We sell low-priced action toys to children of primary-school age. We need a set of two small free-rolling cars that become one standing robot when the child rolls one car into the other.

1. Rolled nose to tail at 0.3 to 1 m/s, the cars join and the robot stands up by itself within half a second. At least two other parts of it open by themselves too.
2. No batteries or electronics. Folding the robot back into cars by hand makes it ready again.
3. It still joins when the cars meet 3 mm out of line sideways.
4. On a hard, level floor it is left standing after at least nine joins in ten.
5. The robot is at most 160 mm high, 105 mm long and 85 mm wide, missiles loaded, and weighs at most 170 g.
6. The child poses head, arms and two missile launchers by hand, and they stay put.
7. Each launcher fires with less than 5 N from one finger. A missile carries less than 0.08 J and must not fit the small-parts cylinder of ISO 8124-1.
8. A child's push of 30 N on chest, shoulder or trigger breaks nothing. No wheel comes off under a 90 N pull.
9. It is played with on wet floors and gets rinsed. It must drain and not rust.
10. Smoky see-through body panels, with black, red and blue parts.
11. 100,000 sets a year. This is a cheap product, and cost matters more than finish.
12. We are a plastics moulder with hand assembly. Our moulds take one colour per shot, and the line has only simple jigs and hand tools.

## Design

**Where the energy comes from**

Without a battery, the child's hand must store the energy. Folding winds springs, latches hold them, and the meeting of the cars lets go. The hard case is standing up: a light foot has to lift a second car that lies on the floor behind it.

**One leg, hinged near the nose**

The lower car is the foot. Its leg lies back between two rails, and the upper car plugs into the leg's end. One 90 degree swing about an ankle raises everything.

The ankle could sit at the tail or near the nose. I estimate the leg and upper car at 71 g, with their centre 82 mm from the ankle: 0.70 N × 82 = 57 N mm. The foot weighs about 75 g, centred some 44 mm ahead of the tip of a tail skid, and holds down with 0.74 × 44 = 33 N mm.

- With the ankle near the nose, the lifted weight hangs 26 mm beyond the skid and asks for 18 N mm, or about 78 × 26 / 82 = 25 while the springs speed it up.
- Moved 40 mm back, it would ask for 46, and the foot would go over.

So the ankle is near the nose, 22.2 mm up.

**A heavy foot with a skid**

About the rear wheels alone, the foot holds 0.74 × 28 = 21 N mm against 0.70 × 42 = 29. The nose therefore rises until the skid touches, and then drops back.

A plastic base would save about 45 g, but the foot would then hold only 13 N mm about the skid, against 18 to 25. The chassis is therefore die-cast zinc, 3 mm thick, with sills, bulkhead and skid in one piece. A plastic base with a ballast block would need another piece and its fixing.

**Ankle springs**

Two torsion springs of 0.75 mm stainless wire, one left-handed and one right-handed, each push on their own leg shell. Each has 11 turns of 6 mm mean diameter: 190,000 × 0.75⁴ / (64 × 6 × 11) = 14.2 N mm per radian. Wound 158 degrees when folded, the pair gives 78 N mm against 57. Upright, with 68 degrees left, it gives 34 and presses the leg onto the bonnet, which is the stop.

**One touch, three releases**

A bump alone could trip the latch. The release slide needs up to 2.4 N over 1.9 mm, or 4.6 mJ. The upper car, about 58 g at 0.3 m/s, brings only 2.6 mJ. Two neodymium magnets, 10 × 5 × 4 mm, make up the difference. One sits under the socket in the leg, the other in the upper car's pod latch.

They first draw the pod latch, with about 3 N where 1.2 is needed. They then pull the tongue onto the slide's finger with 3 to 6 N. The slide has two lips, one for the leg's hook and one for the canopy's, so both let go together. The canopy's lip is springy, so leg and canopy can be shut in either order. About 5 N is left to keep the waist closed. These forces are estimates.

If both magnets came loose and were swallowed, they could clamp a child's gut between them. Each lies behind only 0.9 mm of plastic and must be held in more securely before release, then tested with drops, pulls and soaking; a thicker cover would cost some magnetic pull, so cover and magnets have to be sized together.

**Finding the socket**

The upper car's waist is a tongue, 7.2 mm in half-width at its tip and 10.4 at its root. The socket's mouth is 11.2 mm in half-width, so a car 4 mm aside just enters, and sloping ribs centre it. The nose overhangs its wheels and can hang low, so a scoop on the leg lifts it in. The tongue seats 7 mm deep and carries the bending.

**Pods that stay parallel**

The upper car's wheels sit on two pods, which become the robot's shoulders. On a simple hinge, a pod turned by 90 degrees would stand its two wheels one above the other. Two 19 mm double cranks form a parallelogram instead, so both wheels stay level. Folded, the pods put the waist at the height of the lying leg, 17.7 mm.

One tension spring swings them out. It gives about 9 N mm folded and almost nothing at the end, where weight settles the pods on rests moulded on the back. A downward push on a shoulder then goes into those rests, and the cranks only keep the pod from tipping outward.

**Poses, launchers and missiles**

Ratchets would need more moulded detail. Squeezed silicone O-rings give about 27 N mm at arm joints, 15 at launchers and 6 at the head. An arm of 3 g asks for less than 1 N mm. A loaded launcher, even at 10 g and centred 16 mm from its pivot, asks for 0.10 × 16 = 1.6, and the head for less. Recoil pushes a launcher against its own stop.

The firing spring is compressed 9 mm to no more than 4 N: 4 × 9 / 2 = 18 mJ at most. It stays captive behind a plunger. The missile's shaft makes it 66.7 mm long, against the cylinder's 65.3 mm diagonal.

**How the wheels are held**

Each wheel turns on an acetal hub under the head of a 2 mm steel axle. The axle's knurl grips at least 5.4 mm of shell: 90 / (π × 2 × 5.4) = 2.7 MPa of shear, low for ABS.

**Materials and moulds**

- **Shells and trims** are moulded ABS, the smoky ones in its clear grade. Walls are mostly 1.2 to 1.5 mm. One colour per shot makes red and blue details separate pieces, cemented on.
- **Slide, latch, links, triggers, plungers and hubs** are moulded acetal, since they rub.
- **Missiles** are moulded polypropylene.
- **Pins** are cold-headed, nickel-plated steel. **Springs** are wound from stainless wire.
- **Bought:** screws, O-rings, magnets and grooved pins.

Wheels, hubs, missiles and triggers each serve both sides from one design, and the upper and lower links are alike. There are no cables or hoses.

**Assembly and service**

1. Claws and foot shell go on the chassis, with three screws from below. Fins, insteps and trims follow.
2. Slide, magnet and springs are laid in the two leg shells, which are screwed together. Seats and canopy follow.
3. A jig holds the ankle springs' legs back while the ankle pin is pressed in. The foot wheels follow.
4. The open chest takes latch, springs and links, and the back closes it. The head is pinned on.
5. Each pod is built whole and screwed to the links through guide tubes.

The links' screws free the pods, and then pods, launchers and torso can be opened. The leg opens only after the ankle pin is driven out. Cemented trims and pressed axles stay.

**Check against the brief**

1. Joining at 0.3 to 1 m/s: to be tested. Standing up within half a second: about 0.3 s estimated, to be tested. Canopy and pods have springs of their own, to be tested with it.
2. No battery, made ready by folding: met.
3. 3 mm out of line: 4 mm by geometry, to be tested at speed.
4. Nine joins in ten: to be tested. If both cars are still being shoved along as the robot rises, it can pitch forward. The leg also lands on the bonnet with about (78 + 34) / 2 × 1.57 − 0.70 × 82 = 31 mJ to spare. Whether that tips the robot over its claws must be worked out, and the claws lengthened if it does.
5. Size: met, at 145 × 93 × 76 mm over sights, missile tips, skid and fins, against 160 × 105 × 85. Mass: about 150 g by estimate, against 170, to be weighed.
6. Poses: friction is ample on paper, to be tested after wear.
7. Trigger: 3 to 4 N estimated, to be tested. Energy: met, at most 18 mJ against 80. Cylinder: met, 66.7 mm against 65.3.
8. 30 N: to be tested, above all the cemented shoulder fins. The trigger's heel lands on the launcher, which spares its tooth. 90 N on a wheel: to be tested for the knurl's hold, and not met at the four wheels on the pods. The small ones' plate is 3 mm thick and bends at about 90 × 9.2 / (20 × 3² / 6) = 28 MPa; at 2.2 mm it would be 51, roughly what clear ABS bears. But with the torso held, the pull also bends a pod's two cranks at about 90 × 19 / (2 × 4.7 × 3.4² / 6) = 94 MPa, and the cranks' 4 mm shafts at about 90 × 19 / (2 × π × 4³ / 32) = 136 MPa, both above acetal's yield of some 65. Before release cranks and shafts must be made stronger, for a pull that they share unevenly. Folded, the cranks have only 0.8 mm between them, so they must either grow sideways, which moves the pods outward, or be made of a stronger material. The pods' 1.2 mm shell has to be checked with them. The model doesn't have these changes yet, and it also still lacks the more secure hold for the magnets.
9. Water: springs are stainless and no shell is sealed. But the foot's nose can empty only through narrow gaps, and the rear ends of its rails only through their seams; the chassis needs drain holes under both, which aren't drawn yet. Screws, magnets and most pins rely on plating, and the chassis on its paint, to be tested.
10. Colours: met.
11. Cost: not costed. The 120 pieces, their moulds and the hand assembly must be priced at 100,000 sets a year before release.
12. One colour per piece, hand tools and simple jigs: met. The zinc base, pins and springs have to come from outside suppliers.

The main trade-off is that nothing locks the ankle upright. Only the springs' 34 N mm, less 7 for the weight, holds it, which is 0.2 N at launcher height. A push from the front, or down behind the ankle, folds the robot. The child must therefore hold the launcher while loading it. A lock would have to be undone before every folding. The buyer has still to be asked whether so light a hold will do.

design.py (build123d, millimetres) builds the pieces and their assembly, and ends with product, the parts list, where each made piece names the folder of its shop programs. Its other words: bodies: what moves as one, the first standing still; joins: how the copies of a body hold; joints: a tree, each at 0 in the pose drawn; stops: copies that meet at the end of a range; loops: pins that close a linkage; followers: pushed along until they touch; rolls: how it runs on the floor; springs: their two ends; order: each copy with the way it comes from, and how far; show: about six seconds of the product at work; along: threaded on before the wire is fixed; yearly: how many are made in a year; spec: the ratings, loads, sizes and flows of such a product; drives: what moves each axis. Part 1 of 3:

FILE: design.py
"""Two free-rolling toy cars that couple nose to tail into one robot.

Leg, canopy and pods spring out as the cars meet; launchers, head and arms are then posed by hand.
The robot faces -y, and +x is its left. The shells of foot, leg, torso, pods and arms share the robot's origin,
on the floor under the leg. Side outlines are (y, z), front outlines (x, z), plans (x, y); a third number rounds that corner.
"""
import math
from functools import cache

from build123d import *


def rect(u0, u1, v0, v1, *radius):
    return [(u0, v0, *radius), (u1, v0, *radius), (u1, v1, *radius), (u0, v1, *radius)]


def flipped(outline):
    return [(-u, *rest) for u, *rest in reversed(outline)]


def symmetric(half):
    return half + [corner for corner in flipped(half) if corner[0]]


def circle(centre, diameter):
    return (*centre, diameter)


# ---- Moulding practice and standard parts
WALL = 1.5
DRAFT = 1.0
CORE_DRAFT = 0.6  # bosses, ribs and bores
CAST_DRAFT, CAST_FILLET = 2.0, 0.4
LINE_WIDTH, LINE_DEPTH = 0.4, 0.25  # engraved panel lines
PLAY = 0.2  # on a diameter that turns
GLUE_PLAY = 0.06
PIN_D = 2.0
PIN_BORE, PIN_GRIP = PIN_D + PLAY, PIN_D - 0.03  # a pin grips by its knurl, 2.2 across, which is drawn plain
PIN_HEAD_D, PIN_HEAD_H = 3.6, 0.7
AXLE_L, ANKLE_PIN_L, HINGE_PIN_L, PIVOT_PIN_L, NECK_PIN_L = 14, 34, 19, 9, 10
PEG_D = 2.0  # trims sit on pegs
SCREW = dict(d=2.0, length=6, head_d=3.8, head_h=1.66, pilot=1.6, clear=2.2, sink=4.2, boss=4.2)
SMALL_SCREW = dict(d=1.7, length=5, head_d=3.2, head_h=1.41, pilot=1.35, clear=1.9, sink=3.5, boss=3.8)
FLANGE_D, FLANGE_H = 5.0, 0.5  # the screws of links and arms have their washer formed on the head
FLANGE_SCREW, SHORT_SCREW = dict(SCREW, flange=FLANGE_D), dict(SMALL_SCREW, length=4, flange=FLANGE_D)
SCREW_FLOOR, SPIGOT = 1.2, 0.5  # under a screw's head; how far a boss enters its tube
TUBE_D = 6.2
RING_CORD, RING_GAP = 1.5, 1.2  # silicone O-rings of 60 Shore A, squeezed by a fifth, give arms, launchers and head 27, 15 and 6 N mm of friction
MAGNET_L, MAGNET_W, MAGNET_H = 10, 5, 4
DOWEL_D, DOWEL_L, DOWEL_CREST = 1.5, 8, 1.6  # grooved pin ISO 8740; it and the neck's, ISO 8745, are drawn without their grooves

# ---- Wheels
BIG_WHEEL_D, SMALL_WHEEL_D, WHEEL_W = 18.6, 15.2, 7.6
TREAD_BLOCKS, TREAD_EDGE = 10, 0.9
HUB_D, HUB_SLEEVE_D, HUB_SEAT, HUB_W = 9.4, 4.4, 6.2, 8.0
WHEEL_BORE = HUB_SLEEVE_D + 0.1
AXLE_SEAT = 7.0  # from the wheel's inner face to the axle's head
AXLE_Z = BIG_WHEEL_D / 2
FOOT_AXLES_Y = (-14.3, 35.2)
FOOT_TRACK, POD_TRACKS = 19.7, (25.6, 25.5)  # inner faces of the wheels

# ---- Foot
FOOT_SEAM, FOOT_TOP, CHASSIS_BOTTOM, CHASSIS_FRONT = 7.3, 21.7, 4.3, -24.3
FOOT_BACK, FOOT_HALF = -7.8, 19.1
BONNET_PLAN = symmetric([(0, -29.1), (17.2, -28.3, 2), (FOOT_HALF, -24.5, 3), (FOOT_HALF, FOOT_BACK)])  # its lower edge is square
BONNET_NOSE, BONNET_CREST = (-27.6, 14.5), (-12.6, FOOT_TOP)
BONNET_EDGE, BONNET_LINE_X, BONNET_LINE_Y = 15.8, 14.2, -18
BONNET_VENT_X, BONNET_VENT_Y = (12.2, 13.4), (-24, -20.4)
IN_BONNET, BUMPER_LIP = (0, -15, 10), [(0, -29, 13), (17, -28.2, 13)]
BUMPER_STEP, BUMPER_STEP_Z = [(2.5, -30), (15.5, -30), (14, -28.1), (4, -28.55)], 11.3
RAIL_VENT, RAIL_VENTS_Y = [(0, 8.6), (1.6, 8.6), (4, 11.8), (2.4, 11.8)], (10.5, 14)
RAIL_LINES = [[(-3, 13.6), (8, 13.6), (13, 14.4), (25, 17.6)], [(1.6, 13.6), (1.6, 15.6)]]
RAIL_IN, RAIL_OUT, RAIL_END, RAIL_TOP = 12.6, 18.9, 39.5, 22.2
RAIL_FALL = [(21, RAIL_TOP), (27, 19.4)]
RAIL_MID = (RAIL_IN + RAIL_OUT) / 2
ANKLE = (-4.5, 22.2)
KNUCKLE_IN, KNUCKLE_OUT, KNUCKLE_R = 12.9, 17.4, 2.6
FRONT_SCREW, FRONT_SCREW_Z, FRONT_WEB = (0, -13.2), 12, 8.5  # the web braces the boss against a pull on a wheel
REAR_SCREW, REAR_SCREW_Z = (RAIL_MID - 0.4, 27), 6.3
CHASSIS_PLAN = symmetric([(0, CHASSIS_FRONT), (18.6, CHASSIS_FRONT), (FOOT_HALF, -23), (FOOT_HALF, FOOT_BACK), (RAIL_IN, FOOT_BACK), (RAIL_IN, 23),
                          (RAIL_OUT, 23), (RAIL_OUT, RAIL_END), (0, RAIL_END)])
SILL_X, SILL_Y, SILL_TOP = (9.4, 12), (-7, 22), 10.4
BULKHEAD_Y, BULKHEAD_HALF, BULKHEAD_END, BULKHEAD_TOP = (-23.2, -20.6), 15.5, -10.2, 13.5  # backs the claws
TOWER_D = 6.8
SKID_PLAN = symmetric([(8.5, 36), (8.5, 52.4, 3)])
SKID_SIDE = [(38, CHASSIS_BOTTOM), (RAIL_END, CHASSIS_BOTTOM), (50.4, 1.9, 3), (54, 2.2), (54, 4.4), (50.6, 4.2), (RAIL_END, FOOT_SEAM), (38, FOOT_SEAM)]
HOOK_W = 2.4
LEG_HOOK = [(21.9, 15.7), (20.3, 15.7), (19, 15.7), (19, 16.1), (20.1, 17.2), (21.9, 17.2)]  # stem's two sides, then the barb
LEG_REST_Y = 28
CLAW_X, CLAW_PITCH = 8.6, 7.1
CLAW_PLAN = symmetric([(1.6, -37.6, 0.6), (3.4, -30.2), (3.4, -26.5)])
CLAW_SIDE = [(-38, 3.4), (-26, 4.6), (-24, 4.6), (-24, FOOT_SEAM), (-31.2, FOOT_SEAM), (-37.1, 5.5), (-38, 4.6)]
CLAW_BRIDGE = symmetric([(5.2, -28.6), (5.2, -30), (14.5, -30), (14.5, CHASSIS_FRONT - 0.1)])
CLAW_FLANGE_Y, CLAW_FLANGE_HALF, CLAW_FLANGE_TOP = (-26.9, -23.6), 14.5, 12.6
INSTEP_X, INSTEP_PEGS_Y = 7.75, (-23.3, -15)
INSTEP_PLAN = symmetric([(3.6, -28), (3.15, -11.9)])
INSTEP_SIDE = [BONNET_NOSE, BONNET_CREST, (-11, FOOT_TOP), (-11, 26.2), (-13.4, 26.2, 0.8), (-16.3, 21.4), (-23.9, 19.8)]
TRIM_PLAN = [(13, 1.6), (20.3, 1.4), (20.3, 25.6), (18.1, 25.6), (18.1, 17), (13, 17)]
TRIM_SIDE = [(0, 15.8), (13, 15.8), (25.3, 21.1), (20.3, 24.2), (0, 23.4)]
TRIM_PEGS_Y, TRIM_VENTS_Y = (5, 13.5), (3, 5.8, 8.6)
TRIM_SLOT, TRIM_SLOT_FLOOR = rect(8, 12.6, 18.4, 19.6, 0.55), 19.85
TAIL_IN, TAIL_OUT = 13.9, 18
TAIL_SIDE = [(17.1, RAIL_TOP), *RAIL_FALL, (30, 20.3), (31.7, 23.8), (35.6, 24.2), (37, 21.8), (39.3, 21.6), (40, 29.2, 2),
             (35, 32.2, 3), (23, 31.7, 1), (17.1, 25.2)]
TAIL_HOLLOW = [(19, 24), (27, 21.4), (28.8, 21.8), (30.4, 25.4), (37.6, 26), (38, 28.6), (34.6, 30.6), (23.9, 30.1), (19, 24.7)]
TAIL_RECESS = [(20.4, 24.6), (24, 24.6), (28.1, 29.5), (35.6, 29.8), (34.4, 30.7), (24.4, 30.3)]
TAIL_ACCENT = [(25.4, 25.4), (34.7, 25.6), (39.3, 25.2), (38, 29.2), (28.6, 28.9)]
TAIL_NOTCHES = [(18.2 + 1.5 * step, 26.4 + 1.65 * step) for step in range(3)]  # up the leading edge
TAIL_TAB, TAIL_TAB_W = (17.8, 20.6, 20), 2.6  # from y, to y, down to z

# ---- Leg
LEG_HALF, LEG_FRONT, LEG_BACK, LEG_TOP = 12.4, -12, 5.7, 65
LEG_FLAT, LEG_CORNER_Y = 10.7, -8.8
LEG_CREASE, LEG_NECK = (LEG_FRONT, 55.8), (-6.6, 61)
LEG_SIDE = [(-13, FOOT_TOP), (-7.8, FOOT_TOP), (-7.2, 20.2), (-5.6, 19.1), (-3.2, 19.1), (LEG_BACK, 21.5), (LEG_BACK, 57), (10, 58),
            (10, 62), (7.5, LEG_TOP), (LEG_NECK[0], LEG_TOP), LEG_NECK, LEG_CREASE, (-13, 55)]
SLOT_HALF, SLOT_TOP = 1.65, 50.9
LEG_LINES = [[(5.4, 56), (5.4, 50.9), (3.2, 49.8)], [(10.5, 49.5), (6.4, 44.7)], [(10.3, 47.6), (6.8, 43.5)], [(8.6, 51.8), (6.8, 49.8), (6.8, 47.3)],
             [(9.2, 42.4), (5.4, 38.4), (5.4, 32.5), (7.7, 33.1), (9.4, 37), (9.2, 42.4)], [(7.7, 39.6), (7, 36.4)],
             [(3.5, 38.6), (3.5, 31.6)], [(1.5, 30.2), (10.3, 30.2)], *[[(x, 28.6), (x, 23.5)] for x in (4, 5.6, 7.2, 8.8)]]
LEG_SIDE_LINES = [[(-8.4, 49.6), (-2.5, 50.1), (4.3, 50.6)], [(-2.5, 50.1), (-2.5, 32)]]
LEG_CORNER_LINE, LEG_CORNER_LINE_Z = [(10.4, -11.8), (12.1, -8.6), (12.1, -8.3), (13, -8.3), (13, -13), (10.4, -13)], (49.3, 49.9)
LOUVRE, LOUVRES, LOUVRE_PITCH = [(-0.6, 33), (3.4, 36), (3.4, 38), (-0.6, 35)], 3, 4.1
LEG_PORT = rect(0.2, 1.6, 46, 49.2, 0.6)
LEG_SCREWS = [((-0.6, 28), 0), ((-7.2, 53), -4.4)]  # place, and x at which the shells meet there
HOOK_WINDOW = (43.6, 49)  # in the leg's back
WAIST_Z, TONGUE_TIP, TONGUE_HALF, TONGUE_DEPTH = 58, 7.2, 10.4, 4.8  # socket floor, and the tapered tongue's half sizes
TONGUE_ROOT, SOCKET_RIBS_Y = 65.4, (-3.3, 0, 3.3)  # the taper draws home a car that comes up to 4 mm aside
SCOOP, SCOOP_HALF = [(5.1, 64.5), (8.8, 68.4), (9.9, 67.4), (6.7, 64)], 5  # lifts the upper car's nose, which hangs up to 4 mm low, into the socket
LEG_ROOM = [(LEG_FRONT + WALL, 15), (LEG_BACK - WALL, 15), (LEG_BACK - WALL, WAIST_Z - 1.2), (-8.8, WAIST_Z - 1.2), (LEG_FRONT + WALL, LEG_CREASE[1] - 0.6)]
HIP_Z, HIP_HOLLOW = 57.4, rect(6.6, 8.6, 59.2, 62)
HIP_DIMPLE = circle((2, 62), 4.2)
SEAT_X, SEAT_Z, SEAT_H, SEAT_PEG_D, SEAT_PEG_PITCH = 3.3, 44.6, 2.3, 1.5, 4.6
SEAT_SIDE = [(1, -6), (1, 6), (-3, 6), (-3, -1.4), (-0.8, -6)]
SEAT_LINES = [[(-2.5, z), (2.5, z)] for z in (-2.4, -0.6)]
SEAT_FRONT = symmetric([(1.4, -5.1, 1.2), (2.3, -2, 3), (2.3, 5, 1.5)])

# ---- Release slide and pod latch
# One magnet lies under the socket's floor, the other in the pod latch. They draw the latch with 3 N, which needs 1.2, and then the tongue
# onto the slide's finger with 3 to 6 N, which needs 2.4; 5 N are left to hold the waist shut.
# The leg's lip overlaps its hook by 1.0 and the canopy's by 1.5, so latching the leg doesn't free the canopy; the canopy's lip is springy, so shutting it doesn't free the leg.
LATCH_TRAVEL, SLIDE_TRAVEL, LATCH_PEG_D, LATCH_BOSS_D = 1.7, 1.9, 2.0, 4.2
CUP_HALF, CUP_DEPTH, CUP_H, CUP_CAP = 6, 3.5, 6, 0.9
CUP_ROOM, CUP_BARB, CUP_BARB_HALF, CUP_WINDOW = MAGNET_H + 0.1, 0.45, 2, 1
SOCKET_FLOOR, LATCH_CAP = WAIST_Z - 0.1, WAIST_Z + 0.1
MAGNET_Z = SOCKET_FLOOR - CUP_CAP - CUP_ROOM  # floor of the leg's pocket
SLIDE_HALF, SLIDE_FINGER = 1.3, (-4.9, -3.8)
SLIDE_SIDE = [(-6.6, 34), (-2, 34), (-2, 40.5), (4, 40.5), (4, 43.5), (2.7, 44.7), (2.3, 44.8), (2.3, 42.3), (-2, 42.3), (-2, 48.4), (SLIDE_FINGER[1], 49.8),
              (SLIDE_FINGER[1], WAIST_Z), (SLIDE_FINGER[0], WAIST_Z), (SLIDE_FINGER[0], 48.8), (-6.6, 48.4), (-6.6, 40.5), (-10.2, 40.5), (-10.2, 39), (-6.6, 39)]
SLIDE_LIP = [(-1, 41), (-1, 32.4, 0.5), (-9, 32.4), (-9, 34.1), (-9.3, 34.1), (-10.3, 33), (-10.3, 31.4), (0, 31.4, 1.5), (0, 41)]  # gives 1.5 mm under 0.9 N
SLIDE_PEGS = [(-4.3, 38.2), (-4.3, 46.2)]
SLIDE_SPRING = (2, 34.3)  # y, and z of its lower end
LATCH_SPRING = dict(wire=0.25, outer=2.6, active_coils=10, free_length=10, fitted_length=6.2, ends="closed")
LATCH_Y, LATCH_HALF, LATCH_TOP, LATCH_GUIDE_Z = (0.6, 3), 2.8, 98, (93, 97.6)
LATCH_PEGS_Z, LATCH_SPRING_Z = (68.5, 86.5), 74.4

# ---- Canopy: u runs from the hinge to the tip, h from the hinge to the roof
CANOPY_HINGE, CANOPY_SWING = (-11, 62), 165
CANOPY_RIM, CANOPY_WALL, CANOPY_KNUCKLE_R = 1.2, 1.2, 2.4
CANOPY_FORK, CANOPY_PIN_SEAT = 4.8, 10.4
CANOPY_PLAN = symmetric([(CANOPY_PIN_SEAT, -CANOPY_KNUCKLE_R), (11.4, 8, 30), (10.2, 19, 40), (7.4, 29.4, 3), (0, 30.8, 15)])
CANOPY_SIDE = [(-3, -2), (32, -2), (32, 2.9), (18.5, 6.9, 30), (5.4, 7.5, 8), (-3, 1.7)]
CANOPY_HOOK = [(24.2, -2.4), (25.8, -2.4), (27.5, -2.4), (27.5, -2.7), (26.2, -3.9), (24.2, -3.9)]  # stem's two sides, then the barb
CANOPY_HOOK_ROOT, CANOPY_ARBOR_D = 4.4, 4.2
VENT, VENT_PITCH = [(-1.2, 8.5), (1.2, 8.5), (0.9, 17.5), (-0.9, 17.5)], 4.8

# ---- Torsion springs: wire, radius of the coil, turns, pitch (negative for a left hand), fixed leg, moving leg, degrees of preload
# The two ankle springs give 78 N mm folded, where the leg and the upper car weigh on them with 57, and 34 N mm upright, against 7.
RIGHT_ANKLE_SPRING = dict(wire=0.75, radius=3, turns=11, pitch=0.77, fixed=8, moving=7, preload=68)
LEFT_ANKLE_SPRING = dict(RIGHT_ANKLE_SPRING, pitch=-RIGHT_ANKLE_SPRING["pitch"])  # so that both moving legs lie outboard, well on their ribs
ANKLE_SPRING_X, ANKLE_ARBOR_D = 1.2, 4.8
CANOPY_SPRING = dict(wire=0.4, radius=2.5, turns=9, pitch=-0.42, fixed=5.6, moving=5.5, preload=40)
CANOPY_SPRING_X = -0.45

# ---- Torso
TORSO_SEAM, TORSO_BACK, CHEST_HALF = 2.1, 13.6, 12.9
CHEST_FRONT = symmetric([(TONGUE_HALF, 85.6), (CHEST_HALF, 89.5), (CHEST_HALF, 110)])
CHEST_BROW, CHEST_LIP, CHEST_CHIN = (-15.6, 104), (-17.2, 96.8), (-14.6, 91.6)  # on the centre line
CHEST_SWEEP = 2.5  # how far the front falls back to the sides
CHEST_TOP = [(-13.1, 104.1), (TORSO_SEAM, 108.2)]
CHEST_RIDGE, CHEST_RIDGE_HALF = [(-15.3, -0.5), (-6, -0.5), (-6, -0.1), (-7.5, 0.45), (-14.9, 1)], 1.2  # y, and height over the chest's top
CHEST_PANEL, CHEST_PANEL_X = [(-12.6, -0.5), (TORSO_SEAM, -0.5), (TORSO_SEAM, 0.6), (-8, 0.7), (-12.6, 0)], (7, 10.2)
BELLY_FRONT, BELLY_TOP = -5.6, 85.6
BELLY = symmetric([(TONGUE_TIP, WAIST_Z), (TONGUE_HALF, TONGUE_ROOT), (TONGUE_HALF, 110)])
BACK_HALF, BACK_INNER = 9.6, 8.1  # between the pod links' cranks
BELLY_ROOM = symmetric([(CUP_HALF + PLAY, WAIST_Z - 1), (CUP_HALF + PLAY, WAIST_Z + 0.6), (TONGUE_HALF - WALL, TONGUE_ROOT + 0.4), (TONGUE_HALF - WALL, 85),
                        (BACK_INNER, 87), (BACK_INNER, 106.7)])
BELLY_SIDE = [(3, WAIST_Z), (0.3 - TONGUE_DEPTH, WAIST_Z), (-TONGUE_DEPTH, WAIST_Z + 0.5), (-TONGUE_DEPTH, LEG_TOP + 0.2), (BELLY_FRONT, LEG_TOP + 0.5), (BELLY_FRONT, 87), (3, 87)]
BACK_SIDE = [(0, WAIST_Z), (TONGUE_DEPTH - 0.7, WAIST_Z), (TONGUE_DEPTH, WAIST_Z + 0.7), (TONGUE_DEPTH, LEG_TOP), (9.3, 69.5), (9.3, 81.5), (6.5, 82.3), (6.5, BELLY_TOP),
             (TORSO_BACK, 89.4), (TORSO_BACK, 108), CHEST_TOP[1], (0, 108.2)]
BACK_ROOM = [(0, WAIST_Z - 1), (CUP_DEPTH + PLAY, WAIST_Z - 1), (CUP_DEPTH + PLAY, 66), (7.8, 70.1), (7.8, 80.3), (5, 81.1), (5, 86.4), (TORSO_BACK, 91), (TORSO_BACK, 110), (0, 110)]
GRILLE, GRILLE_FLOOR = symmetric([(8.4, 92.2), (9, 95.4)]), -11.8
LAMP, LAMP_FLOOR = [(3.9, 97.2), (11.8, 97.2), (11.8, 101.2), (8, 99.8), (3.9, 97.8)], -13
WING_FRONT = symmetric([(13, 78.6), (12.4, 82.8), (5, 85.6)])
WING_PEG = (5.5, 81.3)
TORSO_SCREWS = [(6.4, 71), (-6.4, 71), (6.4, 89.8)]
NECK, NECK_R, NECK_HALF = (5.2, 118), 3.1, 1.9  # the head tips back on a stalk inside it, so that the horn clears the car's floor
NECK_GRIP, NECK_RING_D, NECK_RING_DEPTH = PIN_D - 0.02, PIN_D + 2 * RING_GAP, 1.85  # the ring is sunk in the stalk, and grips the head's pin
COLLAR_IN, COLLAR_SIDE = 2.6, [(10, 107.5), (TORSO_BACK, 107.5), (TORSO_BACK, 115), (12.4, 115), (12, 111.4), (10, 111.1)]

# ---- Pod links: two cranks make a parallelogram that moves both pods by one link's length each way
LINK_PIVOTS = [(10, 96), (4.5, 104)]
LINK_L, LINK_W, LINK_SHAFT_D, LINK_JOURNAL_D = 19, 4.7, 4.0, 3.8
LINK_SWING = 95.5  # the cranks meet here, beyond the 90 degrees at which the latch drops in
LINK_IN, LINK_OUT, LINK_END = BACK_HALF + 0.2, 13.2, 16.4
LINK_TOOTH, LINK_LUG, LINK_EYE, LINK_EYE_D, LINK_LUG_X = 5.5, 6.1, 4.5, 1.2, -6
SADDLE_HALF, SADDLE_END = 2.6, 1.3  # the chest's fingers end this far short of a shaft's axis
LEDGE_Z, REST_W = (90.4, 93.4), 1.2  # the standing pods rest on the back, which spares the cranks
POD_SPRING_ANCHOR, ANCHOR_SEAT, ANCHOR_RIB, ANCHOR_WALL = (-8.5, LINK_PIVOTS[0][1]), 10.4, (-4.1, 0), 1.0  # level with the lower shaft, so the hooked link lies still in its saddles
POD_SPRING = dict(wire=0.35, outer=3.4, active_coils=18, free_length=12.6, fitted_length=14.75, ends="hooks")  # from hook to hook; 9 N mm on the folded pods

# ---- Head
BROW_Z, CROWN_Y = 118, 3
HELMET = [(BROW_Z, 1), (120, 0.92), (121.4, 0.76), (122.3, 0.5)]  # height, and size of the plan there
HEAD_PLAN = symmetric([(0, -5.2, 2), (2.7, -3.5, 4), (4.8, 0, 6), (6.3, 4, 4), (6.3, 7.6, 2), (4.6, 9.7, 2)])
HEAD_SIDE = [(-7, 107.3), (-2, 107.3), CHEST_TOP[1], (6.9, 108.8), (6.9, 114.6), (11, 114.8), (11, 124), (-7, 124)]
HORN_PLAN = symmetric([(0.9, -4.6), (1.25, 6), (0.9, 12.1)])
HORN_SIDE = [(-5, BROW_Z), (13, BROW_Z), (13, 127.8), (8.8, 127.8), (1, 122.8), (-2.2, 121.9), (-5, 118.8)]
SPIKE_PLAN = [(5, 3.5), (6, 3.5), (9.4, 12.2), (8.6, 12.5), (3.8, 8.6)]
EAR_PLAN, EAR_BOTTOM = [(5.6, 6.4), (7.1, 6.8), (7.4, 7.7), (5.6, 8)], 115
FACE_FRONT = symmetric([(0, 113.5), (1.8, 113.1), (6, 115.6), (6, 117.6), (0, 116.1)])
FACE_PLAN = symmetric([(0, -4.5), (2.3, -3.1), (4.1, -0.2), (4.2, 1)])
FACE_FLOOR, EYE = 0.4, [(0.9, 116.5), (1.7, 115.4), (3.4, 116.2), (3.4, 117.2)]
CHEEK = [(1.7, 106), (7, 106), (7, 110.6), (3.8, 109.8), (3.2, 112.6), (1.9, 111.9)]
MOUTH_LINES = [[(-2, 111), (2, 111)], [(-1, 112.4), (1, 112.4)]]
HEAD_HOLLOW, HEAD_HOLLOW_TOP = rect(-3.6, 3.6, 1.7, 5.5, 1), 115.5
BROW_RIDGE_PLAN = [(1, -4.4), (2.2, -3.7), (5.9, 4.5), (4, 5.5)]
BROW_RIDGE_SIDE = [(-5, BROW_Z), (7, BROW_Z), (7, 121), (2.4, 122.7), (-1.6, 121.4), (-5, 118.4)]

# ---- Pods
POD_IN, POD_SEAM, POD_OUT, POD_FRONT, POD_BOTTOM, POD_TOP = 13.4, 17.5, 24.2, 4, 95.8, 126.6
POD_SIDE = [(POD_FRONT, 97), (5.6, POD_BOTTOM), (21.5, POD_BOTTOM), (25, 91.6), (33.4, 91.6, 3), (33.4, 99), (32.4, 108), (31.5, 123.6),
            (20, 123.6), (17, POD_TOP), (6.5, POD_TOP), (POD_FRONT, 123)]
POD_LINES = [[(6, 112.5), (15.5, 112.5)], [(14.5, 119.5), (22, 119.5), (24, 121.5), (31, 121.5)], [(6, 109), (26, 109)]]
POD_RUNGS_Z = (104.2, 107.4, 112.6, 116, 121.5)
POD_LUG, POD_LUG_X = [(23.6, 123), (23.6, 127), (25, 128.3), (29.6, 128.3), (31, 126.6), (31, 123)], 19.9
POD_PANEL = [(15, 101), (24, 101), (28.5, 108), (28.5, 113.5), (15.5, 113.5)]
POD_SCREWS = [(12, 101.5), (20, 115)]
CAR_FLOOR = ANKLE[0] + ANKLE[1] + LINK_L  # the upper car's wheels touch this y when the pods stand out, and one link's length less when it is folded and coupled
POD_AXLES = [(CAR_FLOOR - BIG_WHEEL_D / 2, 124.2), (CAR_FLOOR - SMALL_WHEEL_D / 2, 82.4)]
PLATE_IN, PLATE_OUT, PLATE_RAISED = 22, 25, 25.6  # 3 mm thick, for a pull on the small wheel
PLATE_SIDE = [(7.2, 97), (5.8, 91.5, 3), (7.2, 87.4), (10.4, 85.8), (10.4, 77), (18, 76), (28, 77.6), (32.8, 79.4, 2), (32.8, 86, 2), (27.5, 88.3), (25.6, 92.4), (21, 97)]
PLATE_RIM = [(10.6, 77.2), (13, 76.9), (13, 95), (8, 95), (6.4, 91.4), (7.6, 88), (10.6, 86.2)]
PLATE_PANEL = [(15, 78.5), (21, 78.6), (21, 88), (18.5, 92.5), (15, 90)]
AXLE_BOSS_D, POD_WALL, CHANNEL_END = 6.4, 1.2, 105.5
FIN_SEAM, FIN_PEGS_Z, FIN_VENTS_Z = 9.3, (109.5, 114.5), (111.4, 113.3)
FIN_FRONT = [(POD_OUT, 109.5), (25.5, 107.8), (29.8, 107.8), (31.1, 109.8), (31.4, 116.3), (30.8, 126.1), (POD_OUT, 126.1)]
FIN_SIDE = [(5.4, 106), (14.2, 106), (14.2, 113.5), (11, 116.5), (11, 127), (5.4, 127), (4.4, 116)]
FIN_WING = [(30, 115.2), (38, 119.9), (38, 124.8), (30, 124.8)]
FIN_HOLLOW = [(25.7, 110), (29.5, 110), (29.8, 116), (29.3, 124.6), (25.7, 124.6)]
PIPE_PLAN, PIPE_Z = rect(POD_OUT, 27.6, FIN_SEAM - 1.9, FIN_SEAM + 1.9, 1), (97.2, 108.4)
FIN_LIP_X, FIN_LIP_Z = 19.9, 124.4
FIN_LINES = [[(25.6, 125.3), (26.3, 124.5), (26.4, 122.6), (28.4, 121.2), (28.2, 119.5), (24.8, 117.5)]]
WING_LINES = [[(35.9, 124.8), (35.8, 123), (32.9, 122.2), (32.2, 118.4)]]

# ---- Arms
ARM_IN, ARM_LAP, ARM_OUT, FIST_IN = 14.9, 18.1, 21.8, 14.3
SHOULDER, ELBOW, ELBOW_R = (9, 90.4), (3.5, 76.6), 4.5
SPIGOT_D, SHOULDER_SEAT, ELBOW_SEAT, RING_POCKET_D = 3.5, 17.2, 16.4, 7.4  # the screw's flange seats on the spigot's end
ARM_FLOAT = 0.1  # the spigot is so much longer than the arm's bore, so that the screw can't clamp the arm
ARM_RING_GAP = RING_GAP - ARM_FLOAT
SHOULDER_RANGE, ELBOW_RANGE = [-34, 68], [-22, 75]
UPPER_ARM_SIDE = [(0.9, 91.4), (7, 95.4, 4), (13.6, 95.2, 4.4), (13.4, 87), (11.6, 82), (16.4, 75.4), (14, 72.6), (9, 73.1), (7.4, 74.55), ELBOW, (0.7, 80), (-2.2, 81.6), (-0.2, 84.2)]
UPPER_ARM_HOLLOW = [(1.6, 82.7), (7.3, 82), (9.8, 77.7), (10.2, 74.7), (13.4, 74.3), (14.3, 75.5), (9.8, 81.8), (11, 86.4), (5.6, 86.8), (5, 91), (2.5, 90.4)]
FOREARM_SIDE = [(2, 79.2), (-6.6, 77.9), (-9.4, 78.6), (-14.8, 74), (-11, 66.5), (-5, 67), (-2.4, 69.6), (4.6, 73)]
FINGERS = 4
WRIST_NOTCH = [(-6.4, 77.4), (-5.4, 79), (-7, 79)]
WRIST_LINES = [[(-5.8, 75.6), (-3, 70.2)], [(-7.4, 74.8), (-9.2, 73.6), (-7.4, 70), (-5.2, 70.4), (-7.4, 74.8)]]
THUMB, THUMB_OUT = [(-9.2, 77.8), (-10.2, 78.9), (-13, 77.1), (-15.4, 74.7), (-14.4, 73.8)], 17.4
THUMB_NOTCH = [(-15.6, 73.4), (-12, 74.6), (-11.6, 73.4), (-15.2, 72.2)]
FOREARM_HOLLOW = [(-2.4, 76.4), (-8.9, 76.6), (-12.5, 73.6), (-9.9, 68.4), (-5.7, 68.6), (-1.8, 72.2)]

# ---- Launchers: their origin is the middle of the muzzle, and +x is the trigger's side
MUZZLE = (POD_SEAM, -13.5, 136)
GUN_PIVOT, GUN_POST_R, GUN_POST_HALF = (7.5, 121.5), 3.3, 1.7
BARREL = [(0, 0), (3.9, 0), (4.5, 0.9), (4.5, 3), (4.3, 3.3), (4.3, 7.6), (4.9, 8.3), (4.9, 26), (6.5, 42), (6.5, 45.5), (4.8, 49.5), (1.2, 49.6), (0, 49.6)]
SIGHT, SIGHT_D, SIGHT_HALF = (13.3, 6.2), 5.6, 4.6
GUN_SCREWS, GUN_SCREW_SEAT, GUN_BOSS_X = [SIGHT, (23.7, -5.4)], 1.2, 4
GUN_PEGS = [(44, 4.7), (44, -4.7)]
GUN_DECK, GUN_FIN_X = [(33.5, 3), (49.8, 3), (49.8, 4.9), (45.6, 6.65), (42, 6.65), (33.5, 5.8)], (2.9, 4.2)
GUN_VENTS_Y = [14 + 2.4 * step for step in range(4)]
GUN_FIN = [(34, 4), (46.6, 4), (51.2, 7.6), (50.5, 8.2), (47, 8.1), (41, 6.2)]
GUN_SIDE_FIN = [(4, 38), (7.6, 45.6), (7.6, 46.4), (4, 49.4)]
MISSILE_L, MISSILE_D, SHAFT_D, SHAFT_L = 27.2, 6.4, 4.2, 39.5  # 66.7 in all, more than the 65.3 diagonal of the small-parts cylinder of ISO 8124-1
SHAFT_FLAT, BORE_PLAY = 1.6, 0.3  # the flat keys the notch toward the trigger
MISSILE_HEEL = -0.5  # it can be pushed so much further than the tooth holds it
MISSILE_FIN = [(-13.6, 2.6), (-1.3, 2.6), (-3, 5.8), (-9.2, 5.8)]
MISSILE_HOLLOW = [(-16.2, -2.1), (-16.2, 2.1), (-20.5, 1.9, 6), (-25, 0.5), (-25, -0.5), (-20.5, -1.9, 6)]
MISSILE_OUTER_FIN = [(3, -18), (4.8, -15.5), (4.8, MISSILE_HEEL), (3, MISSILE_HEEL)]
MISSILE_INNER_FIN = [(-2.9, -16), (-4.2, -14.5), (-4.2, MISSILE_HEEL), (-2.9, MISSILE_HEEL)]
NOTCH = [(2.1, 9), (1.4, 10), (1.4, 11.94), (2.1, 11.7)]  # on one side only; the raked flank keeps the tooth from riding out
STROKE, PLUNGER_D, PLUNGER_L, PLUNGER_PILOT_D, PLUNGER_PILOT_L = 7.5, 5.2, 1.2, 3.7, 3.5
FIRING_SPRING = dict(wire=0.45, outer=4.9, active_coils=11, free_length=16.5, fitted_length=7.5, ends="closed")  # 3.9 N, 17 mJ
TRIGGER_PIVOT, TRIGGER_HALF, TRIGGER_FLOOR, TRIGGER_SWING = (5, 20), 2.3, 3.2, 7.5
TRIGGER_FRAME = [(8.6, -3.4), (17, -4), (32.6, -4), (32.6, 4), (17, 4), (8.6, 3.4)]
TRIGGER_TOOTH, TOOTH_HALF = [(1.45, 11.9), (1.45, 11.1), (2.3, 10), (2.3, 11.6)], 1.2  # raked like the notch
TRIGGER_PLAN = [(2.3, 11.6), (2.3, 10), (5.4, 10), (5.4, 15), (5.8, 15.4), (6.8, 19), (6.8, 23), (7.2, 23.8), (7.2, 31, 0.5), (4.62, 31),
                (3.9, 21), (TRIGGER_FLOOR, 13), (TRIGGER_FLOOR, 11.6)]
TRIGGER_SPRING_Y = 27.3
TRIGGER_SPRING = dict(wire=0.3, outer=3, active_coils=3, free_length=4.6, fitted_length=3.1, ends="closed")  # it fires at 3 to 4 N


# ---- Features
ADD, CUT, KEEP = Mode.ADD, Mode.SUBTRACT, Mode.INTERSECT
WAY = {"x": Vector(1, 0, 0), "y": Vector(0, 1, 0), "z": Vector(0, 0, 1)}


def across(axis, level):
    return {"x": Plane.YZ.offset(level), "y": Plane.XZ.offset(-level), "z": Plane.XY.offset(level)}[axis]


def inset(outline, wall):
    """The outline with every side moved inward by wall."""
    corners = [Vector(u, v) for u, v, *_ in outline]
    turn = math.copysign(1, sum(a.cross(b).Z for a, b in zip(corners, corners[1:] + corners[:1])))
    moved = []
    for k, (_, _, *radius) in enumerate(outline):
        before, after = (corners[k] - corners[k - 1]).normalized(), (corners[(k + 1) % len(corners)] - corners[k]).normalized()
        point = corners[k] + Vector(0, 0, turn).cross(before + after) * (wall / (1 + before.dot(after)))
        moved.append((point.X, point.Y, *[r - wall for r in radius if r - wall > 0.4]))
    return moved


def sketch(plane, outline):
    """A circle, or a polygon with its rounded corners."""
    with BuildSketch(plane, mode=Mode.PRIVATE) as drawn:
        if isinstance(outline, tuple):
            with Locations(outline[:2]):
                Circle(outline[2] / 2)
        else:
            Polygon(*[corner[:2] for corner in outline], align=None)
            for u, v, radius in (corner for corner in outline if len(corner) > 2):
                fillet(drawn.vertices().sort_by_distance((u, v, 0))[0], radius)
    return drawn.sketch


def prism(axis, outline, start, end, lean=0):
    """An extrusion from start to end along the axis, which narrows by the draft angle lean."""
    plane, way = across(axis, start), WAY[axis] * math.copysign(1, end - start)
    with BuildPart(mode=Mode.PRIVATE) as feature:
        extrude(sketch(plane, outline), abs(end - start), dir=way)
        if lean:
            draft([face for face in feature.faces() if abs(face.normal_at().dot(way)) < 0.5], Plane(plane.origin, z_dir=way), lean)
    return feature.part


def pad(axis, outline, start, end, lean=DRAFT, mode=ADD):
    add(prism(axis, outline, start, end, lean), mode=mode)


def pad_both(axis, outline, parting, low, high, lean=DRAFT):
    """Drafted both ways from the parting."""
    pad(axis, outline, parting, low, lean)
    pad(axis, outline, parting, high, lean)


def pocket(axis, outline, mouth, floor, lean=CORE_DRAFT):
    pad(axis, outline, mouth, floor, lean, CUT)


def hole(axis, centre, diameter, mouth, floor):
    pocket(axis, circle(centre, diameter), mouth, floor, 0)


def pilot(axis, centre, screw, mouth, floor):
    """A drafted hole in which the screw forms its thread."""
    pocket(axis, circle(centre, screw["pilot"] + 0.06), mouth, floor)


def rib(axis, outline, tip, root):
    """In a shell's room: a rib or boss that stays standing, and thickens toward its root."""
    pad(axis, outline, tip, root, -CORE_DRAFT, CUT)


def profile(axis, outline):
    """Keeps what lies inside the outline, seen along the axis."""
    pad(axis, outline, -200, 200, 0, KEEP)


def left_half():
    profile("z", rect(0, 100, -100, 100))


def facet(inside, a, b, c, wall=0, pair=False):
    """Slices off what lies beyond the plane through a, b and c; a pair is mirrored in x."""
    for side in (1, -1) if pair else (1,):
        p, q, r = (Vector(side * x, y, z) for x, y, z in (a, b, c))
        normal = (q - p).cross(r - p).normalized()
        normal *= math.copysign(1, normal.dot(p - Vector(inside)))
        extrude(sketch(Plane(p - normal * wall, z_dir=normal), rect(-300, 300, -300, 300)), 100, dir=normal, mode=CUT)


def engrave(axis, lines, mouth, floor):
    with BuildSketch(across(axis, mouth), mode=Mode.PRIVATE) as strokes:
        for line in lines:
            for (u0, v0), (u1, v1) in zip(line, line[1:]):
                with Locations(((u0 + u1) / 2, (v0 + v1) / 2)):
                    Rectangle(math.hypot(u1 - u0, v1 - v0) + LINE_WIDTH / 2, LINE_WIDTH, math.degrees(math.atan2(v1 - v0, u1 - u0)))
    extrude(strokes.sketch, abs(floor - mouth), dir=WAY[axis] * (floor - mouth), mode=CUT)


def turned(outline, axis=Axis.Z, mode=ADD):
    """A body of revolution from its (radius, length) outline."""
    revolve(sketch(Plane.XZ if axis == Axis.Z else Plane.XY, outline), axis, mode=mode)


def screw_seat(axis, centre, seam, outside):
    """The head's side of a screwed joint: counterbore, clearance hole, and the recess that locates the other shell's boss."""
    way = math.copysign(1, outside - seam)
    pocket(axis, circle(centre, SCREW["sink"]), seam + way * (SPIGOT + SCREW_FLOOR), outside, -CORE_DRAFT)
    hole(axis, centre, SCREW["clear"], seam, outside)
    hole(axis, centre, SCREW["boss"] + 0.1, seam, seam + way * SPIGOT)


def screw_boss(axis, centre, seam, floor):
    """The thread's side: the boss's spigot and the pilot hole."""
    tip = seam - math.copysign(SPIGOT, floor - seam)
    pad(axis, circle(centre, SCREW["boss"]), seam, tip, 0)
    pilot(axis, centre, SCREW, tip, floor)


def mirrored(piece):
    with BuildPart() as other:
        add(piece)
        mirror(about=Plane.YZ, mode=Mode.REPLACE)
    return other.part


# ---- Wheels, pins, springs and bought parts
def wheel(diameter):
    r, hub = diameter / 2, HUB_D / 2 + 0.1
    with BuildPart() as part:
        turned([(WHEEL_BORE / 2, 0), (3.6, 0), (3.75, HUB_SEAT - WALL), (r - WALL - 0.5, HUB_SEAT - WALL), (r - WALL - 0.3, 0), (r - 0.7, 0), (r, TREAD_EDGE),
                (r - 0.1, 5.1), (r - 1.7, 7), (hub + 0.9, WHEEL_W), (hub, WHEEL_W), (hub, HUB_SEAT), (WHEEL_BORE / 2, HUB_SEAT)])
        groove = sketch(Plane.XZ, [(r - 0.3, -1), (r + 1, -1), (r + 1, 8), (r - 2.8, 8), (r - 0.42, 5)])
        with PolarLocations(0, TREAD_BLOCKS):
            add(extrude(groove, 0.25, both=True, mode=Mode.PRIVATE), mode=CUT)
    return part.part


def make_big_wheel():
    return wheel(BIG_WHEEL_D)


def make_small_wheel():
    return wheel(SMALL_WHEEL_D)


def make_hub():
    """The wheel's floating bush, captive under the axle's head, which lies in its dish."""
    bore, sleeve, r = PIN_BORE / 2, HUB_SLEEVE_D / 2, HUB_D / 2
    with BuildPart() as part:
        turned([(bore, 0), (sleeve - 0.3, 0), (sleeve, 0.4), (sleeve, HUB_SEAT), (r, HUB_SEAT), (r, HUB_W - 0.6), (r - 0.7, HUB_W), (2.9, HUB_W),
                (2.1, AXLE_SEAT), (bore, AXLE_SEAT)])
    return part.part


def pin_outline(length):
    r, head = PIN_D / 2, PIN_HEAD_D / 2
    return [(0, -length), (r - 0.25, -length), (r, 0.4 - length), (r, 0), (head, 0), (head, PIN_HEAD_H - 0.3), (head - 0.5, PIN_HEAD_H), (0, PIN_HEAD_H)]


def pin(length):
    with BuildPart() as part:
        turned(pin_outline(length))
    return part.part


def make_axle():
    return pin(AXLE_L)


def make_ankle_pin():
    return pin(ANKLE_PIN_L)


def make_hinge_pin():
    return pin(HINGE_PIN_L)


def make_pivot_pin():
    return pin(PIVOT_PIN_L)


def torsion_spring(wire, radius, turns, pitch, fixed, moving, preload):
    """A right-hand coil up the z axis, or a left-hand one down it; the fixed leg comes in along y, and the moving leg goes on along y."""
    with BuildPart() as part:
        with BuildLine() as path:
            coil = Helix(abs(pitch), turns * abs(pitch), radius)
            first = Line(coil @ 0 - (coil % 0) * fixed, coil @ 0)
            Line(coil @ 1, coil @ 1 + (coil % 1) * moving)
        with BuildSketch(Plane(first @ 0, z_dir=first % 0)):
            Circle(wire / 2)
        sweep(path=path.wire(), is_frenet=True)
        if pitch < 0:
            mirror(about=Plane.XY, mode=Mode.REPLACE)
    return part.part


def make_left_ankle_spring():
    return torsion_spring(**LEFT_ANKLE_SPRING)


def make_right_ankle_spring():
    return torsion_spring(**RIGHT_ANKLE_SPRING)


def make_canopy_spring():
    return torsion_spring(**CANOPY_SPRING)


def coil_spring(wire, outer, fitted_length, **_):
    with BuildPart() as part:
        turned(rect(outer / 2 - wire, outer / 2, 0, fitted_length))
    return part.part


def make_latch_spring():
    return coil_spring(**LATCH_SPRING)


def make_pod_spring():
    return coil_spring(**POD_SPRING)


def make_firing_spring():
    return coil_spring(**FIRING_SPRING)


def make_trigger_spring():
    return coil_spring(**TRIGGER_SPRING)


def tapping_screw(d, length, head_d, head_h, flange=0, **_):
    with BuildPart() as part:
        turned([(0, -length), (0.1 * d, -length), (d / 2, 0.8 * d - length), (d / 2, 0), (head_d / 2, 0), (head_d / 2, 0.58 * head_h), (0.34 * head_d, head_h), (0, head_h)])
        if flange:
            turned(rect(0, flange / 2, 0, FLANGE_H))
        for recess in (rect(-d / 2, d / 2, -0.2, 0.2), rect(-0.2, 0.2, -d / 2, d / 2)):
            pocket("z", recess, head_h, head_h / 2, 0)
    return part.part


def make_screw():
    return tapping_screw(**SCREW)


def make_small_screw():
    return tapping_screw(**SMALL_SCREW)


def make_short_screw():
    return tapping_screw(**SHORT_SCREW)


def make_flange_screw():
    return tapping_screw(**FLANGE_SCREW)


def o_ring(bore):
    with BuildPart() as part:
        Torus((bore + RING_CORD) / 2, RING_CORD / 2)
    return part.part


def make_big_ring():
    return o_ring(SPIGOT_D)


def make_small_ring():
    return o_ring(PIN_D)


def make_magnet():
    with BuildPart() as part:
        Box(MAGNET_L, MAGNET_W, MAGNET_H, align=(Align.CENTER, Align.CENTER, Align.MIN))
    return part.part


def dowel(diameter, length, lead):
    with BuildPart() as part:
        Cylinder(diameter / 2, length, align=(Align.CENTER, Align.CENTER, Align.MIN))
        chamfer(part.edges().filter_by(GeomType.CIRCLE), lead)
    return part.part


def make_trigger_pin():
    return dowel(DOWEL_D, DOWEL_L, 0.15)


def make_neck_pin():
    return dowel(PIN_D, NECK_PIN_L, 0.2)


# ---- Lower car: foot
def on_bonnet(y):
    (y0, z0), (y1, z1) = BONNET_NOSE, BONNET_CREST
    return z0 + (y - y0) * (z1 - z0) / (y1 - y0)


def bonnet_slopes(wall):
    facet(IN_BONNET, (0, *BONNET_NOSE), (1, *BONNET_NOSE), (0, *BONNET_CREST), wall)
    facet(IN_BONNET, (BONNET_EDGE, *BONNET_NOSE), (BONNET_EDGE, *BONNET_CREST), (FOOT_HALF, BONNET_CREST[0], FOOT_TOP - 3), wall, pair=True)


def bonnet_form(wall):
    with BuildPart() as form:
        pad("z", inset(BONNET_PLAN, wall), FOOT_SEAM, FOOT_TOP - wall)
        bonnet_slopes(wall)
        facet(IN_BONNET, *BUMPER_LIP, (0, *BONNET_NOSE), wall, pair=True)
    return form.part


@cache
def rail_form(wall):
    inside = (RAIL_MID, 10, 10)
    with BuildPart() as form:
        pad("z", inset(rect(RAIL_IN, RAIL_OUT, -12, RAIL_END), wall), FOOT_SEAM, RAIL_TOP - wall)
        facet(inside, (0, *RAIL_FALL[0]), (1, *RAIL_FALL[0]), (0, *RAIL_FALL[1]), wall)
        facet(inside, (0, -2, RAIL_TOP), (1, -2, RAIL_TOP), (0, -12, RAIL_TOP - 3.4), wall)
        facet(inside, (RAIL_OUT - 1.5, 0, RAIL_TOP), (RAIL_OUT - 1.5, 1, RAIL_TOP), (RAIL_OUT, 0, RAIL_TOP - 2.2), wall)
    return form.part


def axle_pad(y):
    with BuildPart() as form:
        pad("z", rect(RAIL_OUT - 1, FOOT_TRACK - 0.15, y - 2.9, y + 2.9), FOOT_SEAM, AXLE_Z + 2.9)
        profile("x", [(y - 4, 0), (y + 4, 0), (y + 4, AXLE_Z), (y + 1.2, AXLE_Z + 2.8), (y - 1.2, AXLE_Z + 2.8), (y - 4, AXLE_Z)])
    return form.part


def ankle_knuckle():
    (y, z), r = ANKLE, KNUCKLE_R
    with BuildPart() as form:
        pad("z", rect(KNUCKLE_IN, KNUCKLE_OUT, y - r, y + r), z - 2, z + r + 1)
        profile("x", [(y - r, z - 3), (y + r, z - 3), (y + r, z + r, 1.8), (y - r, z + r, 1.8)])
    return form.part

def foot_half():
    with BuildPart() as half:
        add(bonnet_form(0))
        left_half()
        add([rail_form(0), ankle_knuckle(), *[axle_pad(y) for y in FOOT_AXLES_Y]])
        with BuildPart(mode=CUT):
            add([bonnet_form(WALL), rail_form(WALL)])
            rib("z", rect(-RAIL_MID, RAIL_MID, -30, CLAW_FLANGE_Y[0] - GLUE_PLAY), FOOT_SEAM, FOOT_TOP)  # flat seat for the claws' flange
            rib("z", rect(RAIL_IN, RAIL_OUT, FOOT_BACK - WALL, FOOT_BACK - 0.1), FOOT_SEAM, RAIL_TOP)  # the bonnet's rear wall runs on through the rail
            for y in FOOT_AXLES_Y:
                rib("z", rect(RAIL_IN + 0.4, FOOT_TRACK, y - 2, y + 2), FOOT_SEAM, RAIL_TOP)
            rib("z", rect(RAIL_IN, RAIL_OUT, ANKLE[0] - 2, ANKLE[0] + 2), ANKLE[1] - 2.8, RAIL_TOP)
            rib("z", rect(RAIL_IN, RAIL_OUT, REAR_SCREW[1] - 2, REAR_SCREW[1] + 2), FOOT_SEAM, RAIL_TOP)
        pilot("z", REAR_SCREW, SCREW, FOOT_SEAM, FOOT_SEAM + 6.5)
        for y in FOOT_AXLES_Y:
            hole("x", (y, AXLE_Z), PIN_GRIP, FOOT_TRACK, RAIL_IN - 1)
        hole("x", ANKLE, PIN_GRIP, FOOT_TRACK, RAIL_IN - 1)
        hole("x", ANKLE, PIN_HEAD_D + 0.2, FOOT_TRACK, KNUCKLE_OUT)
        for centre in [(INSTEP_X, y) for y in INSTEP_PEGS_Y] + [(RAIL_MID, y) for y in TRIM_PEGS_Y]:
            hole("z", centre, PEG_D + GLUE_PLAY, RAIL_TOP, 12)
        pocket("z", inset(rect(TAIL_IN, TAIL_IN + TAIL_TAB_W, *TAIL_TAB[:2]), -0.05), RAIL_TOP, TAIL_TAB[2] - 0.2, 0)
        # Step in the bumper, lines and a vent on the bonnet, vents and lines on the rail
        pocket("z", BUMPER_STEP, BUMPER_STEP_Z, FOOT_TOP, -DRAFT)
        ends = (BONNET_NOSE[0] - 1, BONNET_CREST[0] + 1)
        pocket("x", [*[(y, on_bonnet(y) - LINE_DEPTH) for y in ends], (ends[0], RAIL_TOP + 1)], BONNET_LINE_X, BONNET_LINE_X + LINE_WIDTH, 0)
        pocket("x", [*[(y, on_bonnet(y) - 0.45) for y in BONNET_VENT_Y], *[(y, RAIL_TOP) for y in reversed(BONNET_VENT_Y)]], *BONNET_VENT_X, 0)
        level = on_bonnet(BONNET_LINE_Y) - LINE_DEPTH
        pocket("y", [(0, level), (BONNET_EDGE, level), (FOOT_HALF, level - 3), (FOOT_HALF, RAIL_TOP), (0, RAIL_TOP)], BONNET_LINE_Y, BONNET_LINE_Y + LINE_WIDTH, 0)
        for start in RAIL_VENTS_Y:
            pocket("x", [(start + y, z) for y, z in RAIL_VENT], RAIL_OUT, RAIL_OUT - 0.4, 0)
        engrave("x", RAIL_LINES, RAIL_OUT, RAIL_OUT - 0.4)
    return half.part


def make_foot_shell():
    """Bonnet and both rails in one moulding, open below."""
    (nose_y, nose_z), (crest_y, _), floor = BONNET_NOSE, BONNET_CREST, FOOT_TOP - LINE_DEPTH
    with BuildPart() as part:
        add(foot_half())
        mirror(about=Plane.YZ)
        pad("z", circle(FRONT_SCREW, SCREW["boss"]), FRONT_SCREW_Z, FOOT_TOP - WALL, -CORE_DRAFT)
        pad("z", rect(-FRONT_WEB, FRONT_WEB, FRONT_SCREW[1] - 0.6, FRONT_SCREW[1] + 0.6), FRONT_SCREW_Z, FOOT_TOP - WALL, -CORE_DRAFT)
        screw_boss("z", FRONT_SCREW, FRONT_SCREW_Z, FRONT_SCREW_Z + 6.5)
        # Centre line
        pocket("x", [(-30, 7), (-28.85, 7), (-28.7, 13), (nose_y + 0.1, nose_z - LINE_DEPTH), (crest_y, floor), (-7, floor), (-7, 23), (-30, 23)], -0.3, 0.3, 0)
    return part.part


def hook(outline, root, lean=CORE_DRAFT):
    """A drafted stem from root along z, with a ramped barb."""
    (y0, under), (y1, _) = outline[:2]
    pad("z", rect(-HOOK_W / 2, HOOK_W / 2, y0, y1), under, root, -lean)
    pad("x", outline, -HOOK_W / 2, HOOK_W / 2, 0)


def barb_window(outline, root, outside, lean=CORE_DRAFT):
    """The opening through which the mould forms the barb; it carries the stem's draft on through the wall."""
    (_, under), (stem, _), (barb, _) = outline[:3]
    flare = (abs(root - under) + 1) * math.tan(math.radians(lean))
    pocket("z", rect(-HOOK_W / 2 - flare, HOOK_W / 2 + flare, stem, barb + math.copysign(0.6, barb - stem)), under, outside, -lean)


def make_chassis():
    """Die-cast base with two sills, and the hook and the rest for the folded leg. As the leg springs up, the foot rears on its tail skid and drops back."""
    (sill_in, sill_out), (front, back) = SILL_X, BULKHEAD_Y
    with BuildPart() as part:
        pad("z", CHASSIS_PLAN, FOOT_SEAM, CHASSIS_BOTTOM, CAST_DRAFT)
        pad("z", symmetric([(BULKHEAD_HALF, front), (BULKHEAD_HALF, back), (sill_out, back, 0.6), (sill_out, BULKHEAD_END), (sill_in, BULKHEAD_END), (sill_in, back, 0.6)]),
            FOOT_SEAM, BULKHEAD_TOP, CAST_DRAFT)
        for side in (1, -1):
            pad("z", rect(side * sill_in, side * sill_out, *SILL_Y), FOOT_SEAM, SILL_TOP, CAST_DRAFT)
        pad("z", circle(FRONT_SCREW, TOWER_D), FOOT_SEAM, FRONT_SCREW_Z, CAST_DRAFT)
        floor = part.faces().filter_by(Plane.XY).group_by(Axis.Z)[1][0]
        fillet([edge for wire in floor.inner_wires() for edge in wire.edges()], CAST_FILLET)
        with BuildPart():
            pad("z", SKID_PLAN, FOOT_SEAM, 0, CAST_DRAFT)
            profile("x", SKID_SIDE)
        pocket("z", circle(FRONT_SCREW, SCREW["sink"]), FRONT_SCREW_Z - SPIGOT - SCREW_FLOOR, CHASSIS_BOTTOM, -CAST_DRAFT)
        hole("z", FRONT_SCREW, SCREW["clear"], CHASSIS_BOTTOM, FRONT_SCREW_Z)
        hole("z", FRONT_SCREW, SCREW["boss"] + 0.3, FRONT_SCREW_Z, FRONT_SCREW_Z - SPIGOT)
        for side in (1, -1):
            hole("z", (side * REAR_SCREW[0], REAR_SCREW[1]), SCREW["sink"], CHASSIS_BOTTOM, REAR_SCREW_Z)
            hole("z", (side * REAR_SCREW[0], REAR_SCREW[1]), SCREW["clear"], CHASSIS_BOTTOM, FOOT_SEAM)
        pad("z", rect(-4, 4, LEG_REST_Y, LEG_REST_Y + 2), FOOT_SEAM, ANKLE[1] + ANKLE[0] - LEG_BACK, CAST_DRAFT)
        hook(LEG_HOOK, FOOT_SEAM, DRAFT)
        barb_window(LEG_HOOK, FOOT_SEAM, CHASSIS_BOTTOM, DRAFT)
    return part.part


def make_claws():
    """Four claws on a bridge. Its flange is cemented behind the foot shell's front wall, and the chassis backs it."""
    with BuildPart() as part:
        for x in (side * CLAW_X + step * CLAW_PITCH / 2 for side in (1, -1) for step in (1, -1)):
            pad("z", [(x + u, *rest) for u, *rest in CLAW_PLAN], FOOT_SEAM, CLAW_SIDE[0][1], DRAFT)
        pad("z", CLAW_BRIDGE, FOOT_SEAM, CLAW_SIDE[0][1], DRAFT)
        profile("x", CLAW_SIDE)
        pad("z", rect(-CLAW_FLANGE_HALF, CLAW_FLANGE_HALF, *CLAW_FLANGE_Y), FOOT_SEAM, CLAW_FLANGE_TOP, CORE_DRAFT)
    return part.part


def make_instep():
    with BuildPart() as part:
        pad("z", INSTEP_PLAN, BONNET_NOSE[1], 27, 3)
        profile("x", INSTEP_SIDE)
        for y in INSTEP_PEGS_Y:
            pad("z", circle((0, y), PEG_D), on_bonnet(y) + 1, on_bonnet(y) - 1.3, 0)
    return part.part


@cache
def make_left_trim():
    """Blue cover over the top and the outside of a rail."""
    with BuildPart() as part:
        pad("z", TRIM_PLAN, TRIM_SIDE[0][1], 25)
        profile("x", TRIM_SIDE)
        facet((RAIL_MID, 10, 18), (18.4, 0, 23.5), (18.4, 20, 24.3), (20.2, 0, 21.3))
        add(rail_form(0), mode=CUT)
        pocket("z", rect(10, 17, -1, 27), 10, RAIL_TOP, 0)
        for y in TRIM_PEGS_Y:
            pad("z", circle((RAIL_MID, y), PEG_D), RAIL_TOP, RAIL_TOP - 2.2, 0)
        for y in TRIM_VENTS_Y:
            pocket("z", [(14, y + 1), (18, y), (18, y + 1.5), (14, y + 1.8)], 25, RAIL_TOP + 1, 0)
        pocket("x", TRIM_SLOT, TRIM_SLOT_FLOOR + 1, TRIM_SLOT_FLOOR, 0)
    return part.part


def make_right_trim():
    return mirrored(make_left_trim())


@cache
def make_left_tail_fin():
    y0, y1, z0 = TAIL_TAB
    with BuildPart() as part:
        pad("x", TAIL_SIDE, TAIL_IN, TAIL_OUT)
        pad("x", TAIL_ACCENT, TAIL_OUT, TAIL_OUT + 1.1, 8)
        pad("x", rect(y0, y1, z0, RAIL_TOP + 1), TAIL_IN, TAIL_IN + TAIL_TAB_W, 0)
        pocket("x", TAIL_RECESS, TAIL_OUT, TAIL_OUT - 0.4, 0)
        pocket("x", TAIL_HOLLOW, TAIL_IN, TAIL_OUT - WALL)
        for y, z in TAIL_NOTCHES:
            pocket("x", [(y + 0.3, z - 0.2), (y + 0.7, z + 0.25), (y - 0.3, z + 1.1), (y - 0.7, z + 0.65)], TAIL_OUT, TAIL_IN)
    return part.part


def make_right_tail_fin():
    return mirrored(make_left_tail_fin())


# ---- Lower car: leg
def leg_corners(wall):
    """Flat front, and the bevels that run up its corners and on over the slope."""
    inside = (0, 0, 40)
    facet(inside, (0, LEG_FRONT, 0), (1, LEG_FRONT, 0), (0, LEG_FRONT, 1), wall)
    facet(inside, (LEG_FLAT, LEG_FRONT, 0), (LEG_FLAT, LEG_FRONT, 1), (LEG_HALF, LEG_CORNER_Y, 0), wall)
    facet(inside, (LEG_FLAT, *LEG_CREASE), (LEG_FLAT + 0.5, *LEG_NECK), (LEG_HALF, LEG_CORNER_Y, LEG_CREASE[1] - 0.8), wall)
